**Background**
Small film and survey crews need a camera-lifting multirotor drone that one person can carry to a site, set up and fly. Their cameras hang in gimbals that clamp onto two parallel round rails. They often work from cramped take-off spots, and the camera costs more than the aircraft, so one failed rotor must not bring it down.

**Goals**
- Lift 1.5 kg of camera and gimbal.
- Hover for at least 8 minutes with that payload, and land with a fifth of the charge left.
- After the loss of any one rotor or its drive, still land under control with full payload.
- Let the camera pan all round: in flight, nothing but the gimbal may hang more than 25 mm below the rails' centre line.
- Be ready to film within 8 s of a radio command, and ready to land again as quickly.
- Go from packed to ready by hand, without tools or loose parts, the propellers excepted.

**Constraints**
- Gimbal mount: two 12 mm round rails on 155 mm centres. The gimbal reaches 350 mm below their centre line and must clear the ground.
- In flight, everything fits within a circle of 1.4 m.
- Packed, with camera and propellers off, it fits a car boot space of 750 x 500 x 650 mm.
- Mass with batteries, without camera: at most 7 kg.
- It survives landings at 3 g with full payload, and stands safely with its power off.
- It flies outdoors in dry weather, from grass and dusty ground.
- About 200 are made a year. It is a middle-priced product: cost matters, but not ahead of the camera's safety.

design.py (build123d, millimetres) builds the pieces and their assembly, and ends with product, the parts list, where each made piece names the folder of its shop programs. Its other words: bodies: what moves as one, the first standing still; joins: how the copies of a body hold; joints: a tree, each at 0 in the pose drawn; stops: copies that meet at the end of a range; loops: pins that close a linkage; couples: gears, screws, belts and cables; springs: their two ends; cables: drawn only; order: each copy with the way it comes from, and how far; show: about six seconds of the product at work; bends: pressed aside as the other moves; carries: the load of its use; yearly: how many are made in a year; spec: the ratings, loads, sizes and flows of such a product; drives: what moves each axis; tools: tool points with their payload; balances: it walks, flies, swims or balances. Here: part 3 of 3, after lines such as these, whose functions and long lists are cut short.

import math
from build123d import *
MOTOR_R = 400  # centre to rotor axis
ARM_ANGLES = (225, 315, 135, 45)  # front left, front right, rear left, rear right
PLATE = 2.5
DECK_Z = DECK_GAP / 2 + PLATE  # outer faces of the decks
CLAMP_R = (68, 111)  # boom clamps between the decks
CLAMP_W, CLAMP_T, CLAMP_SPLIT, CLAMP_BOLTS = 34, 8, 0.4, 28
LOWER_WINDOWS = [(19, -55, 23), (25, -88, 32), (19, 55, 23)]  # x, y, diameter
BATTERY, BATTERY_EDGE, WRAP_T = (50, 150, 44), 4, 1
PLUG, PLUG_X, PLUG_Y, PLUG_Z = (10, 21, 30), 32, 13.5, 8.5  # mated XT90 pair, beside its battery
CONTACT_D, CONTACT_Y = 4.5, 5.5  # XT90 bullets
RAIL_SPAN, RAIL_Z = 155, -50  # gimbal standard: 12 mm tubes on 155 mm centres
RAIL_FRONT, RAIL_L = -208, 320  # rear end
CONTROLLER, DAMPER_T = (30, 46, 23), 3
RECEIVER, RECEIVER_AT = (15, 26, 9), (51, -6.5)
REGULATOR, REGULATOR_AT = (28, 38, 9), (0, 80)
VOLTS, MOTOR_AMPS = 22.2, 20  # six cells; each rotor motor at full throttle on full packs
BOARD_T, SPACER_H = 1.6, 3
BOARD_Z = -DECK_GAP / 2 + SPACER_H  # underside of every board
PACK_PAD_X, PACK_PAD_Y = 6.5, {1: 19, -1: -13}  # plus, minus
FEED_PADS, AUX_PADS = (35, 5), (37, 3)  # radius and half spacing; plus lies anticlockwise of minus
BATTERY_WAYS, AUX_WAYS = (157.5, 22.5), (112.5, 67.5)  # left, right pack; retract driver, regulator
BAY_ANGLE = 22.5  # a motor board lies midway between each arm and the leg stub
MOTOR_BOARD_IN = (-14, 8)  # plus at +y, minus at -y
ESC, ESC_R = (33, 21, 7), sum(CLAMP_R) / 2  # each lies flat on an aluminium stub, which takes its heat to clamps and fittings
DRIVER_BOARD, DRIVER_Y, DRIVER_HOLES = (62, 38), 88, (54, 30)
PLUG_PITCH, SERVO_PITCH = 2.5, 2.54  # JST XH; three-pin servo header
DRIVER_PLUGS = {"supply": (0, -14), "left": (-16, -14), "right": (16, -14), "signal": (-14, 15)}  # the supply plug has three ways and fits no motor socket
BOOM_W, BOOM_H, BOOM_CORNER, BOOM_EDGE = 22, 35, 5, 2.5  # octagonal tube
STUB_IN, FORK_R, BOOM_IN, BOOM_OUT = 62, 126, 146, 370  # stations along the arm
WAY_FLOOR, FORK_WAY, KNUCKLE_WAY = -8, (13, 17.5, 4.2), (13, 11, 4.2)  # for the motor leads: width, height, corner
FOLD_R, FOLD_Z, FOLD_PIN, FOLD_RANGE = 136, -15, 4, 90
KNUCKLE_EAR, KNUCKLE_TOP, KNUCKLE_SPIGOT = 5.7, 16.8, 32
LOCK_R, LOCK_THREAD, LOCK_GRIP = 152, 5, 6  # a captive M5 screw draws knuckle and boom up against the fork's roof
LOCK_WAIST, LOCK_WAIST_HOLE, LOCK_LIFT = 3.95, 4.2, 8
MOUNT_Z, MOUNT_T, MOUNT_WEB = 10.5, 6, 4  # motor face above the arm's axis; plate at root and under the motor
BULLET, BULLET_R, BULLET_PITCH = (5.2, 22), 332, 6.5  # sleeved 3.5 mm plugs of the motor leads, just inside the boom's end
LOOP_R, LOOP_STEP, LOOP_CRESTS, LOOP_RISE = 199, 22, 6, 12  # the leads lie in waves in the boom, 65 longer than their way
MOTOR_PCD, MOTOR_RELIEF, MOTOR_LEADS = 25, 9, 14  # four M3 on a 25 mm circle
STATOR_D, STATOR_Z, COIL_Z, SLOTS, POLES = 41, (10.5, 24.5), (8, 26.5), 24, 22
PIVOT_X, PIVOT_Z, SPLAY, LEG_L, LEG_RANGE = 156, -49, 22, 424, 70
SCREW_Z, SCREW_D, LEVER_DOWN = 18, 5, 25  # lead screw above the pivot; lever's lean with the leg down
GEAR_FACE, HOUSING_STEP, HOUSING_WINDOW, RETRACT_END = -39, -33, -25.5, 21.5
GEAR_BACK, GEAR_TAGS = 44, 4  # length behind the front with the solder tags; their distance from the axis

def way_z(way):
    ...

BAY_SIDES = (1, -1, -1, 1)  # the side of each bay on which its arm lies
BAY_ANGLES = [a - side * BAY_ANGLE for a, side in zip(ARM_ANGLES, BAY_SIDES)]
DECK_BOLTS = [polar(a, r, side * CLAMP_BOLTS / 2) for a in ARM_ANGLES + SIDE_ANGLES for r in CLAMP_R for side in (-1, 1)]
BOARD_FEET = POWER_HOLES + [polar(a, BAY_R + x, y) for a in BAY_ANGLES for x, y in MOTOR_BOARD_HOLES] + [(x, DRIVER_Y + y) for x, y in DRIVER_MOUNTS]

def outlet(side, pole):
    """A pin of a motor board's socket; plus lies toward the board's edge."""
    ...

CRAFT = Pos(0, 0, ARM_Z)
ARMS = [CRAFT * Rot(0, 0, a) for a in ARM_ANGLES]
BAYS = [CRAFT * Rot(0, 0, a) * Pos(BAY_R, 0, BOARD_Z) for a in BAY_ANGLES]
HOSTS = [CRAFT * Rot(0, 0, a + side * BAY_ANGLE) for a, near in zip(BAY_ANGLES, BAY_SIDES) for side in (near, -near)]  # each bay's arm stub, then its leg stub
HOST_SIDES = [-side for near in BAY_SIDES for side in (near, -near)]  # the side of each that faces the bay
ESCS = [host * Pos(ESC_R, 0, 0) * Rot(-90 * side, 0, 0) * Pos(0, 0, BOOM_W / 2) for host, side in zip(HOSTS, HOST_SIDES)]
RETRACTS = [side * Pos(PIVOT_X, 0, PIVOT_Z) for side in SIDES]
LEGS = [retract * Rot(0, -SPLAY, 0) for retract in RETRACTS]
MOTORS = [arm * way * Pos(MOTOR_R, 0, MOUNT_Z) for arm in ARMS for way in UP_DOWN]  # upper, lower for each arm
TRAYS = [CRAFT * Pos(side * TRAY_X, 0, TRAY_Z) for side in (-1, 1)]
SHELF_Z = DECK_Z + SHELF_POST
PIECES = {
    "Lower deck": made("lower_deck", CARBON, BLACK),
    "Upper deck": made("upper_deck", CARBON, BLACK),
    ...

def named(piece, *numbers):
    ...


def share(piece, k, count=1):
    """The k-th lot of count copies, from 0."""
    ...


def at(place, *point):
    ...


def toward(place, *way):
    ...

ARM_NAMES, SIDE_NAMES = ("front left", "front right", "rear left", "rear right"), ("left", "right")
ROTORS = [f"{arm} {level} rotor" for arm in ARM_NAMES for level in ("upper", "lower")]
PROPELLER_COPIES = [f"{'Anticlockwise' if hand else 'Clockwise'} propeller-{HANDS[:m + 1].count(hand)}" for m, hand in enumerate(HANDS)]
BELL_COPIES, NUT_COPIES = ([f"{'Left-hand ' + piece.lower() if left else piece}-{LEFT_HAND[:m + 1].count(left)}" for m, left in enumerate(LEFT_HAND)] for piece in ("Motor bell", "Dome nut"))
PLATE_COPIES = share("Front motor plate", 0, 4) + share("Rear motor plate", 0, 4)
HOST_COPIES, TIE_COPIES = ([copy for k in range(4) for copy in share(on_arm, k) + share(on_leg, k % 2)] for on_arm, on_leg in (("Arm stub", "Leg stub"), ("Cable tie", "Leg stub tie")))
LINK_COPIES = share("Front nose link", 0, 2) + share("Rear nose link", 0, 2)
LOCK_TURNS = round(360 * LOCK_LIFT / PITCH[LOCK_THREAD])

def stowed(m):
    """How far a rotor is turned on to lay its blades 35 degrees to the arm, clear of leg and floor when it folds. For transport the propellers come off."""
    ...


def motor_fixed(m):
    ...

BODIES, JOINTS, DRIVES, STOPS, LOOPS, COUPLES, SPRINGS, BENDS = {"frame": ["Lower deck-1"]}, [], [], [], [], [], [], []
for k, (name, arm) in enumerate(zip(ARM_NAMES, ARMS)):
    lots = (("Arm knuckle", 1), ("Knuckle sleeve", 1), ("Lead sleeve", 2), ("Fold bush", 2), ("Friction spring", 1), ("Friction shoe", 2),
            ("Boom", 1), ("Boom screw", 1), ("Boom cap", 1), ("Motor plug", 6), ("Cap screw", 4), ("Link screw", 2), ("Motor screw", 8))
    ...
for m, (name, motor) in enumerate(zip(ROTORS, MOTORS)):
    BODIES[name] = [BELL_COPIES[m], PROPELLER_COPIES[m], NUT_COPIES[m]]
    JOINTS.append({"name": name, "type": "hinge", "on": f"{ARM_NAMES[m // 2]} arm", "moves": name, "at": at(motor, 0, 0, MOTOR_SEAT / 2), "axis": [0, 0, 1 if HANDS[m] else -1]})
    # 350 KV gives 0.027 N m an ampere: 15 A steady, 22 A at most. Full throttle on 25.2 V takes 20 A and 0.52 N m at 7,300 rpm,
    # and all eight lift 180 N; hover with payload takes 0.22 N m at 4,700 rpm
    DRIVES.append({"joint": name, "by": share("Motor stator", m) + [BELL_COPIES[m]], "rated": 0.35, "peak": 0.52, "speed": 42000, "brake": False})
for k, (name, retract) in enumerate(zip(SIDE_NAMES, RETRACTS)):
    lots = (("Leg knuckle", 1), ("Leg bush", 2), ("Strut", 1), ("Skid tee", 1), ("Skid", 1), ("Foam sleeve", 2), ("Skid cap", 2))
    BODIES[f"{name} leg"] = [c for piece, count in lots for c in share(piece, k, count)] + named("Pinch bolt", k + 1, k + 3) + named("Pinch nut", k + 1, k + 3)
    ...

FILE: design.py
JOINS = [
    *([f"Fold fork-{n}", f"Arm stub-{n}", "glue"] for n in range(1, 5)),  # epoxy, beside the two screws
    *([f"Boom cap-{n}", f"Boom-{n}", "glue"] for n in range(1, 5)),  # epoxy
    *([f"{piece.split()[1].title()} sleeve-{n}", f"{piece}-{n}", "glue"] for piece in ("Fold fork", "Arm knuckle") for n in range(1, 5)),  # silicone adhesive
    *([f"Lead sleeve-{m + 1}", plate, "glue"] for m, plate in enumerate(PLATE_COPIES)),  # silicone adhesive
    *([strip, "Upper deck-1", "glue"] for strip in share("Upper edging", 0, 4)), *([strip, "Lower deck-1", "glue"] for strip in share("Lower edging", 0, 2)),
    *([f"Knob pin-{n}", f"{piece}-{n}", "press"] for piece in ("Lock knob", "Lock stud") for n in range(1, 5)),
    *([f"Stub pin-{k + 1}", f"Boom clamp-{4 * k + 2}", "press"] for k in range(6)),
    *([bush, f"Arm knuckle-{k + 1}", "press"] for k in range(4) for bush in share("Fold bush", k, 2)),
    *([f"Rail grommet-{n}", f"Rail hanger-{n}", "press"] for n in range(1, 5)),  # squeezed, and held by its two flanges
    *([f"Speed controller-{m + 1}", stub, "glue"] for m, stub in enumerate(HOST_COPIES)),  # heat-conducting tape
    *([tie, stub, "tie"] for tie, stub in dict(zip(TIE_COPIES, HOST_COPIES)).items()),  # over the speed controllers
    ["Damping pad-1", "Upper deck-1", "glue"], ["Flight controller-1", "Damping pad-1", "glue"],  # self-adhesive foam
    ["Satellite puck-1", "Shelf-1", "glue"], ["Receiver-1", "Upper deck-1", "glue"], ["Regulator-1", "Upper deck-1", "glue"]]  # double-sided tape
for k in range(2):
    n = k + 1
    JOINS += [
        *([piece, f"Rail-{n}", "press"] for piece in share("Rail grommet", k, 2) + share("Rail cap", k, 2)),  # rubber, pushed on by hand
        *([piece, f"Skid-{n}", "press"] for piece in share("Foam sleeve", k, 2) + share("Skid cap", k, 2)),  # foam and rubber, pushed on by hand
        *([bush, f"Leg knuckle-{n}", "press"] for bush in share("Leg bush", k, 2)),
        *([strap, held, "tie"] for strap in share("Battery strap", k, 2) for held in (f"Battery wrap-{n}", f"Battery tray-{n}")),  # closed by hook and loop
        [f"Grip pad-{n}", f"Battery tray-{n}", "glue"], [f"Tray edging-{n}", f"Battery tray-{n}", "glue"],
        [f"Skid tee-{n}", f"Skid-{n}", "glue"],  # epoxy
        *([buffer, f"{seat}-{n}", "glue"] for end, seat in enumerate(("Retract housing", "End block")) for buffer in share("Buffer", 2 * k + end, 2)),
        [f"Screw bush-{n}", f"Retract housing-{n}", "press"]]

# ---------------------------------------------------------------- order of assembly
UP, DOWN = (0, 0, 1), (0, 0, -1)


def put(copies, way=None, travel=20, frame=CRAFT):
    return {"put": copies, **({"from": toward(frame, *way), "travel": travel} if way else {})}


def group(name, *steps):
    return {"group": name, "steps": list(steps)}


def from_both_sides(copies, frame, travel=20):
    """The first half of the copies from +y, the second from -y."""
    half = len(copies) // 2
    return put(copies[:half], (0, 1, 0), travel, frame), put(copies[half:], (0, -1, 0), travel, frame)


def controller_steps(stub):
    """The speed controllers that a stub carries, and their tie."""
    held = [m for m, host in enumerate(HOST_COPIES) if host == stub]
    return [*(put(share("Speed controller", m), UP, 10, ESCS[m]) for m in held), {"put": [TIE_COPIES[held[0]]], "in_place": "threaded"}]


def stub_steps(k):
    arm, (top, bottom) = ARMS[k], share("Fork screw", k, 2)
    return [group(f"stub {k + 1}", put(share("Arm stub", k)), put(share("Fold fork", k), (1, 0, 0), 25, arm), put([top], UP), put([bottom], DOWN),
                  put(share("Fork sleeve", k), (-1, 0, 0), 75, arm), *controller_steps(f"Arm stub-{k + 1}"),
                  put(share("Lock stud", k), DOWN, 50), put(share("Lock spring", k), UP), put(share("Lock knob", k), UP), put(share("Knob pin", k), (1, 0, 0), 20, arm)),
            put([f"@stub {k + 1}"], UP, 45)]


def leg_stub_steps(k):
    return [group(f"leg stub {k + 1}", put(share("Leg stub", k)), *controller_steps(f"Leg stub-{k + 1}")), put([f"@leg stub {k + 1}"], UP, 45)]


def retract_steps(k):
    frame, n, (a, b, c, d) = RETRACTS[k], k + 1, share("Boom clamp", 6 + k, 4)
    return [
        group(f"spindle {n}", put(share("Lead screw", k)), put(share("Cross piece", k), (1, 0, 0), 20, frame)),
        group(f"tail {n}", put(share("End block", k)), put([f"Tail bearing outer-{n}", f"Tail bearing inner-{n}"], (-1, 0, 0), 15, frame),
              put(share("Buffer", 2 * k + 1, 2), (-1, 0, 0), 10, frame)),
        group(f"knuckle {n}", put(share("Leg knuckle", k)), *from_both_sides(share("Leg bush", k, 2), frame)),
        group(f"drive {n}", put(share("Gear plate", k)), put([f"Gear motor-{n}", f"Gear motor shaft-{n}"], (-1, 0, 0), 15, frame), put(share("Gear motor screw", k, 2), (1, 0, 0), 15, frame)),
        group(f"retract {n}", put(share("Retract housing", k)), put(share("Screw bush", k), (-1, 0, 0), 10, frame), *from_both_sides(share("Buffer", 2 * k, 2), frame),
              put([f"Thrust bearing outer-{n}", f"Thrust bearing inner-{n}"], (1, 0, 0), 45, frame),
              put([f"@spindle {n}"], (1, 0, 0), 50, frame), put([f"@tail {n}"], (1, 0, 0), 15, frame), put([f"@knuckle {n}"], DOWN, 30, frame * Rot(0, LEVER_DOWN, 0)),
              *from_both_sides(share("Retract cheek", k, 2), frame), *from_both_sides(share("Cheek screw", k, 8), frame),
              put(share("Leg pin", k), (0, 1, 0), 45, frame), put(share("Leg clip", k), DOWN, 15)),
        put([a, c], UP, 25), put([b, d], DOWN, 25), put([f"@retract {n}"], DOWN, 30), put(share("Retract bolt", k, 4), UP, 50),
        put([f"@drive {n}"], (-1, 0, 0), 15, frame), put(share("Gear plate screw", k, 2), (-1, 0, 0), 15, frame)]


def arm_steps(k):
    arm, n, steps = ARMS[k], k + 1, []
    unlocked = {"aside": {copy: [0, 0, LOCK_LIFT] for copy in BODIES[f"{ARM_NAMES[k]} lock"]}}  # on its spring; it is screwed home last
    for m in (2 * k, 2 * k + 1):
        steps.append(group(f"motor {m + 1}", put([PLATE_COPIES[m]]), put(share("Lead sleeve", m), DOWN, 10, MOTORS[m]),
                           put(motor_fixed(m) + [BELL_COPIES[m]], UP, 15, MOTORS[m]), put(share("Motor screw", m, 4), DOWN, 15, MOTORS[m])))
    return steps + [
        group(f"pod {n}", put([LINK_COPIES[k]]), put([f"@motor {2 * k + 1}"], UP, 20), put([f"@motor {2 * k + 2}"], DOWN, 20), put(share("Link screw", k, 2), (1, 0, 0), 15, arm)),
        group(f"boom {n}", put(share("Boom", k)), put(share("Boom cap", k), (1, 0, 0), 20, arm), put(share("Motor plug", k, 6), (1, 0, 0), 50, arm),
              put([f"@pod {n}"], (1, 0, 0), 25, arm), *from_both_sides(share("Cap screw", k, 4), arm)),
        group(f"arm {n}", put(share("Arm knuckle", k)), put(share("Knuckle sleeve", k), (1, 0, 0), 50, arm), *from_both_sides(share("Fold bush", k, 2), arm),
              put([f"@boom {n}"], (1, 0, 0), 40, arm), put(share("Boom screw", k), DOWN),
              put(share("Friction spring", k), (0, 1, 0), 25, arm), *from_both_sides(share("Friction shoe", k, 2), arm)),
        {**put([f"@arm {n}"], (1, 0, 0), 40, arm), **unlocked}, put(share("Fold pin", k), (0, 1, 0), 32, arm), put(share("Fold clip", k), DOWN, 15)]


def leg_steps(k):
    leg, n = LEGS[k], k + 1
    return [
        group(f"gear {n}", put(share("Skid tee", k)), put(share("Skid", k), (0, 1, 0), 220, leg), put(share("Strut", k), UP, 30, leg),
              put(named("Pinch bolt", n + 2), (0, 1, 0), 35, leg), put(named("Pinch nut", n + 2), (0, -1, 0), 12, leg),
              *from_both_sides(share("Foam sleeve", k, 2), leg, 190), *from_both_sides(share("Skid cap", k, 2), leg)),
        put([f"@gear {n}"], DOWN, 35, leg), put(named("Pinch bolt", n), (0, 1, 0), 35, leg), put(named("Pinch nut", n), (0, -1, 0), 12, leg)]


def first(piece, count):
    return share(piece, 0, count)


ORDER = [
    put(["Lower deck-1"]), put(first("Lower edging", 2), UP), put(first("Rail hanger", 4), DOWN), put(first("Hanger screw", 4), UP),
    put(first("Deck post", 2), UP), put(first("Deck post screw", 2), DOWN),
    put(first("Board spacer", len(BOARD_FEET)), UP), put(["Power board-1", "Retract board-1", *first("Motor board", 4)], UP),
    put(first("Board screw", len(BOARD_FEET)), UP), put(first("Board nut", len(BOARD_FEET)), DOWN),
    put(first("Boom clamp", 24)[1::2], UP, 25), put(first("Stub pin", 6), UP, 25), *(step for k in range(4) for step in stub_steps(k)),
    *(step for k in range(2) for step in leg_stub_steps(k)), put(first("Boom clamp", 24)[::2], UP, 25),
    group("top", put(["Upper deck-1"]), put(first("Upper edging", 4), UP), put(first("Shelf post", 4) + first("Tray post", 8), UP), put(first("Shelf screw", 4) + first("Tray post screw", 8), DOWN)),
    put(["@top"], UP), put(first("Deck bolt", len(DECK_BOLTS)), UP, 55), put(first("Deck nut", len(DECK_BOLTS)), DOWN, 10), put(share("Deck post screw", 1, 2), UP),
    *(step for k in range(2) for step in retract_steps(k)), *(step for k in range(4) for step in arm_steps(k)), *(step for k in range(2) for step in leg_steps(k)),
    put(first("Rail grommet", 4)[::2], (0, -1, 0)), put(first("Rail grommet", 4)[1::2], (0, 1, 0)), put(first("Rail", 2), (0, -1, 0), RAIL_L),
    put(first("Rail cap", 4)[::2], (0, -1, 0)), put(first("Rail cap", 4)[1::2], (0, 1, 0)),
    put(["Damping pad-1", "Receiver-1", "Regulator-1"], UP), put(["Flight controller-1"], UP, 50), put(["Shelf-1"], UP), put(share("Shelf screw", 1, 4), UP), put(["Satellite puck-1"], UP),
    put(first("Battery tray", 2), UP), put(first("Tray screw", 8), UP), put(first("Tray edging", 2), (1, 0, 0), 13), put(first("Grip pad", 2), UP),
    *(put(share("Battery", k) + share("Battery wrap", k), UP) for k in range(2)),
    {"put": first("Battery strap", 4), "in_place": "threaded"}, *(put(share("Battery plug", k) + share("Plug contact", k, 2), UP, 50) for k in range(2)),
    put(PROPELLER_COPIES[::2], UP), put(PROPELLER_COPIES[1::2], DOWN), put(NUT_COPIES[::2], UP), put(NUT_COPIES[1::2], DOWN)]

# Rails
#   22.2 V (25.2 full), 50 A in hover with payload, 160 A peak: two 6S packs in parallel, charged alike, each by an XT90-S plug, 10 AWG and
#     a 100 A fuse of its own to the power board. Either pack alone carries a hover. Pulling both plugs isolates the craft.
#     There is no stop button: disarming by radio stops the motors.
#     Nothing cuts the packs off in flight: the regulator reports their voltage, and the flight controller lands before they run flat.
#   22.2 V, 40 A peak, four times: power board to each motor board by a 60 A fuse and 12 AWG.
#   22.2 V, twice: power board to the regulator by a 3 A fuse, and by a 2 A fuse to the retract board, which makes its own 5 V.
#   5 V, 3 A: regulator to the flight controller, which feeds the puck and the receiver.
# Loads
#   Eight rotor motors, 20 A peak: a 40 A speed controller each, on its motor board by a 30 A blade fuse, an XT30 plug and 14 AWG, so that
#     one that fails takes no other with it. Three 18 AWG phases run through stub, fork, knuckle and boom to bullet plugs behind the motor
#     plates. Their slack in the boom gives the fold its 22 mm, and lets the plugs be drawn out of the boom's end with the motors.
#     They commutate from back EMF: no encoders, no brakes.
#   Two gear motors, 12 V, 0.25 A: an H-bridge each on the retract board, pulsed down to 12 V, limited to 0.25 A and to 0.43 A for the start;
#     its current mirror tells the buffers. Two leads under the lower deck, red to the same tag of either motor. The board takes a servo lead from the flight controller.
#   Puck (position, compass) and receiver: a four-core and a three-core lead to the flight controller.
# Each speed controller's twin pulse lead and the puck's lead are one cable; the regulator's voltage signal runs with its 5 V pair
OUT, IN, BACK, FORE = (1, 0, 0), (-1, 0, 0), (0, 1, 0), (0, -1, 0)
POLES_OF_PAIR = ((1, "red rubber"), (-1, "black rubber"))
BOARD_TOP = BOARD_Z + BOARD_T
CABLES = []


def via(frame, point, way, body="frame"):
    unit_way = Vector(way).normalized()
    return [body, at(frame, *point), toward(frame, *unit_way)]


def cable(d, finish, *points):
    CABLES.append({"d": d, "finish": finish, "through": list(points)})


def spoke(angle):
    return CRAFT * Rot(0, 0, angle)


for k, (tray, angle) in enumerate(zip(TRAYS, BATTERY_WAYS)):
    hand = 1 if k else -1
    for pole, finish in POLES_OF_PAIR:
        side, pin_y, rear = hand * pole, PLUG_Y + pole * CONTACT_Y, BATTERY[1] / 2 - WRAP_T  # minus lies at the plug's keyed side
        level, arch = 30 - 4 * side, 31 if k else PLUG_X - 3 * pole
        cable(5, finish, via(tray, (-3, rear, level), BACK), via(tray, (14, rear + 17, level + 1), OUT), via(tray, (31, rear, level + 6), (0, -1, 0.4)),
              via(tray, (arch, pin_y + 19, level + 24), FORE), via(tray, (PLUG_X, pin_y, PLUG_Z + PLUG[2]), DOWN))
        under_tray = [via(tray, (PLUG_X - 16, pin_y + 1, -7.5), (-1, 0.1, 0)), via(spoke(angle), (72, 3 * side, 30.5), IN)] if k else []
        cable(5, finish, via(tray, (PLUG_X, pin_y, PLUG_Z), DOWN), *under_tray, via(spoke(angle), (47, 2.7 * side, 21), (-1, 0, -0.8)),
              via(CRAFT, (hand * (PACK_PAD_X + 0.9), PACK_PAD_Y[pole], BOARD_TOP), DOWN))  # the core lies against its hole's wall

for k, (name, arm, bay, near) in enumerate(zip(ARM_NAMES, ARMS, BAYS, BAY_SIDES)):
    ray, moving = spoke(BAY_ANGLES[k]), f"{name} arm"
    window, end = spoke(ARM_ANGLES[k] + near * BAY_ANGLE), 1 if k > 1 else -1
    for side, finish in POLES_OF_PAIR:
        cable(4, finish, via(ray, (FEED_PADS[0], side * FEED_PADS[1], BOARD_TOP), UP), via(ray, (55, 2.3 * side, 7), OUT), via(ray, (68, 2.3 * side, 7), OUT),
              via(bay, (MOTOR_BOARD_IN[0], side * MOTOR_BOARD_IN[1], BOARD_T), DOWN))
    for level, up in enumerate((1, -1)):  # the upper motor's controller lies on the arm stub, the lower one's on the leg stub
        host, facing = HOSTS[2 * k + level], HOST_SIDES[2 * k + level]
        face, inner, outer = facing * (BOOM_W / 2 + ESC[2]), ESC_R - ESC[0] / 2 + 3, ESC_R + ESC[0] / 2 - 3
        for pole, finish in POLES_OF_PAIR:
            x, y = outlet(-facing, pole)
            cable(2.6, finish, via(host, (outer, face, 1 - 4 * pole), (0, facing, 1)), via(bay, (x - 10, y - 3 * facing, 28 - 2 * pole), (1, 0.4 * facing, 0)), via(bay, (x, y, 17), DOWN), via(bay, (x, y, BOARD_T), DOWN))
        for phase in (-1, 0, 1):
            y, z, low = 2.5 * phase, way_z(KNUCKLE_WAY) + 1.25 * up, 2.5 * phase - 4
            plug, abreast = (phase * BULLET_PITCH, up * BULLET_PITCH / 2), 2.4 * (2 * phase + up / 2)
            turn = via(arm, (46 - 4 * level, -near * (10 + 3 * level), (low + z) / 2), (0, near, 0))
            waves = [via(arm, (LOOP_R + n * LOOP_STEP, abreast, LOOP_RISE * (-1) ** n), OUT, moving) for n in range(LOOP_CRESTS)]
            cable(2.2, "black rubber", via(host, (inner, face, low), (-1, 0.7 * facing, 0)), via(host, (CLAMP_R[0] - 2, facing * (CLAMP_W / 2 + 2.5), low), IN), turn,
                  via(arm, (STUB_IN - 3, y, z), OUT), via(arm, (FORK_R - 4, y, z), OUT), via(arm, (LOCK_R, y, z), OUT, moving), via(arm, (BOOM_IN + KNUCKLE_SPIGOT, y, z), OUT, moving),
                  *waves, via(arm, (BULLET_R, *plug), OUT, moving))
            cable(2.2, "black rubber", via(arm, (BULLET_R + BULLET[1], *plug), OUT, moving), via(arm, (BOOM_OUT + 6, y, 2 * up), OUT, moving), via(arm, (MOTOR_R - MOTOR_LEADS, y, up * (MOUNT_Z + 1)), (0, 0, up), moving),
                  via(arm, (MOTOR_R - MOTOR_LEADS, y, up * (MOUNT_Z + COIL_Z[0])), (0, 0, up), moving))
        cable(1.4, "black rubber", via(host, (inner, face, 8), (-1, 0.7 * facing, 0.3)), via(host, (CLAMP_R[0] - 2, facing * (CLAMP_W / 2 + 2.5), 12 + 2 * level), IN),
              via(arm, (47 + 2 * level, 0, 15), (0, near, 0)),
              via(window, (43 + 2 * level, -1.5 * near, DECK_Z), (-0.3, 0, 1)), via(CRAFT, (math.copysign(11 - 2.5 * level, at(arm, 1, 0, 0)[0]), end * CONTROLLER[1] / 2, DECK_Z + 7), (0, -end, 0)))

DRIVER = CRAFT * Pos(0, DRIVER_Y, BOARD_TOP)
for side, finish in POLES_OF_PAIR:
    to_driver, to_regulator = (spoke(angle) for angle in AUX_WAYS)
    x, y = DRIVER_PLUGS["supply"]
    cable(1.6, finish, via(to_driver, (AUX_PADS[0], side * AUX_PADS[1], BOARD_TOP), UP), via(CRAFT, (-6 - 2 * side, 52, 2), BACK), via(DRIVER, (x - side * PLUG_PITCH, y, 0), DOWN))
    cable(1.6, finish, via(to_regulator, (AUX_PADS[0], side * AUX_PADS[1], BOARD_TOP), UP), via(to_regulator, (51, 1.5 * side, DECK_Z - 1), (0.1, 0.2, 1)),
          via(CRAFT, (9 - 1.5 * side, REGULATOR_AT[1] - REGULATOR[1] / 2, DECK_Z + 6), (-0.4, 1, 0)))
    for hand, name, retract in zip((-1, 1), SIDE_NAMES, RETRACTS):
        (x, y), (hole_x, hole_y, _) = DRIVER_PLUGS[name], LOWER_WINDOWS[2]
        cable(1.2, finish, via(DRIVER, (x - side * PLUG_PITCH / 2, y, 0), UP), via(CRAFT, (hand * hole_x - side, hole_y + 10, -3), FORE), via(CRAFT, (hand * hole_x - side, hole_y, -DECK_Z), (0, -0.3, -1)),
              via(CRAFT, (hand * 32, 22 - side * hand, -33), (0.6 * hand, -1, 0)), via(retract, (GEAR_FACE - GEAR_BACK - 12, -GEAR_TAGS * side, SCREW_Z), OUT),
              via(retract, (GEAR_FACE - GEAR_BACK, -GEAR_TAGS * side, SCREW_Z), OUT))
FC_Z = DECK_Z + DAMPER_T
for side, finish in ((-1, "white plastic"), (1, "black rubber")):
    x, y = DRIVER_PLUGS["signal"]
    cable(1.2, finish, via(DRIVER, (x + side * SERVO_PITCH, y, 0), UP), via(CRAFT, (-17 + 0.7 * side, 75, 8), FORE), via(spoke(AUX_WAYS[0]), (51, -0.7 * side, DECK_Z), (-0.2, 0, 1)),
          via(CRAFT, (-8 + side * PLUG_PITCH / 2, CONTROLLER[1] / 2, FC_Z + 12), FORE))
for side, finish in POLES_OF_PAIR:
    cable(1.6, finish, via(CRAFT, (side * PLUG_PITCH / 2 - 4, REGULATOR_AT[1] - REGULATOR[1] / 2, DECK_Z + 5), FORE), via(CRAFT, (side * PLUG_PITCH / 2, CONTROLLER[1] / 2, FC_Z + 8), FORE))
cable(3, "black rubber", via(CRAFT, (7, -24, SHELF_Z + PLATE + 3), (0.1, -1, 0)), via(CRAFT, (5, -40, 52), DOWN), via(CRAFT, (18, -44, 29), (1, -0.3, -0.3)),
      via(CRAFT, (46, -38, 29), (0.6, 1, 0)), via(CRAFT, (36, -16, 30), (-1, 0.5, 0)), via(CRAFT, (CONTROLLER[0] / 2, -12, FC_Z + 6), IN))
for y, finish in ((-PLUG_PITCH, "black rubber"), (0, "red rubber"), (PLUG_PITCH, "white plastic")):
    cable(1.2, finish, via(CRAFT, (RECEIVER_AT[0] - RECEIVER[0] / 2, RECEIVER_AT[1] + y, DECK_Z + 5), IN), via(CRAFT, (CONTROLLER[0] / 2, y - 2, FC_Z + 6), IN))


def flight(turns, legs):
    return {**{name: 360 * turns for name in ROTORS}, **{f"{name} leg": legs for name in SIDE_NAMES}}


product = {
    "name": "Coaxial X8 camera lifter, 800 mm",
    "yearly": 200,
    "pieces": PIECES,
    "bodies": BODIES,
    "joins": JOINS,
    "joints": JOINTS,
    "stops": STOPS,
    "loops": LOOPS,
    "couples": COUPLES,
    "springs": SPRINGS,
    "bends": BENDS,
    "drives": DRIVES,
    "tools": [{"on": "Rail-1", "at": at(CRAFT, 0, 0, RAIL_Z), "payload_kg": 1.5}],
    "carries": [{"on": ["Rail-1", "Rail-2"], "newtons": 15}],
    "balances": True,
    "cables": CABLES,
    "order": ORDER,
    "show": [
        {"move": flight(3, 0), "seconds": 0.8, "steady": True},
        {"move": flight(9, LEG_RANGE), "seconds": 2, "steady": True},
        {"move": flight(13, 0), "seconds": 1.5, "steady": True},
        {"move": {**{name: 14 * 360 + stowed(m) for m, name in enumerate(ROTORS)}, **{f"{name} lock.turn": LOCK_TURNS for name in ARM_NAMES}}, "seconds": 0.8},
        {"move": {f"{name} fold": FOLD_RANGE for name in ARM_NAMES}, "seconds": 1.2}],
    "spec": {"grams": 5400, "volts": VOLTS},
}
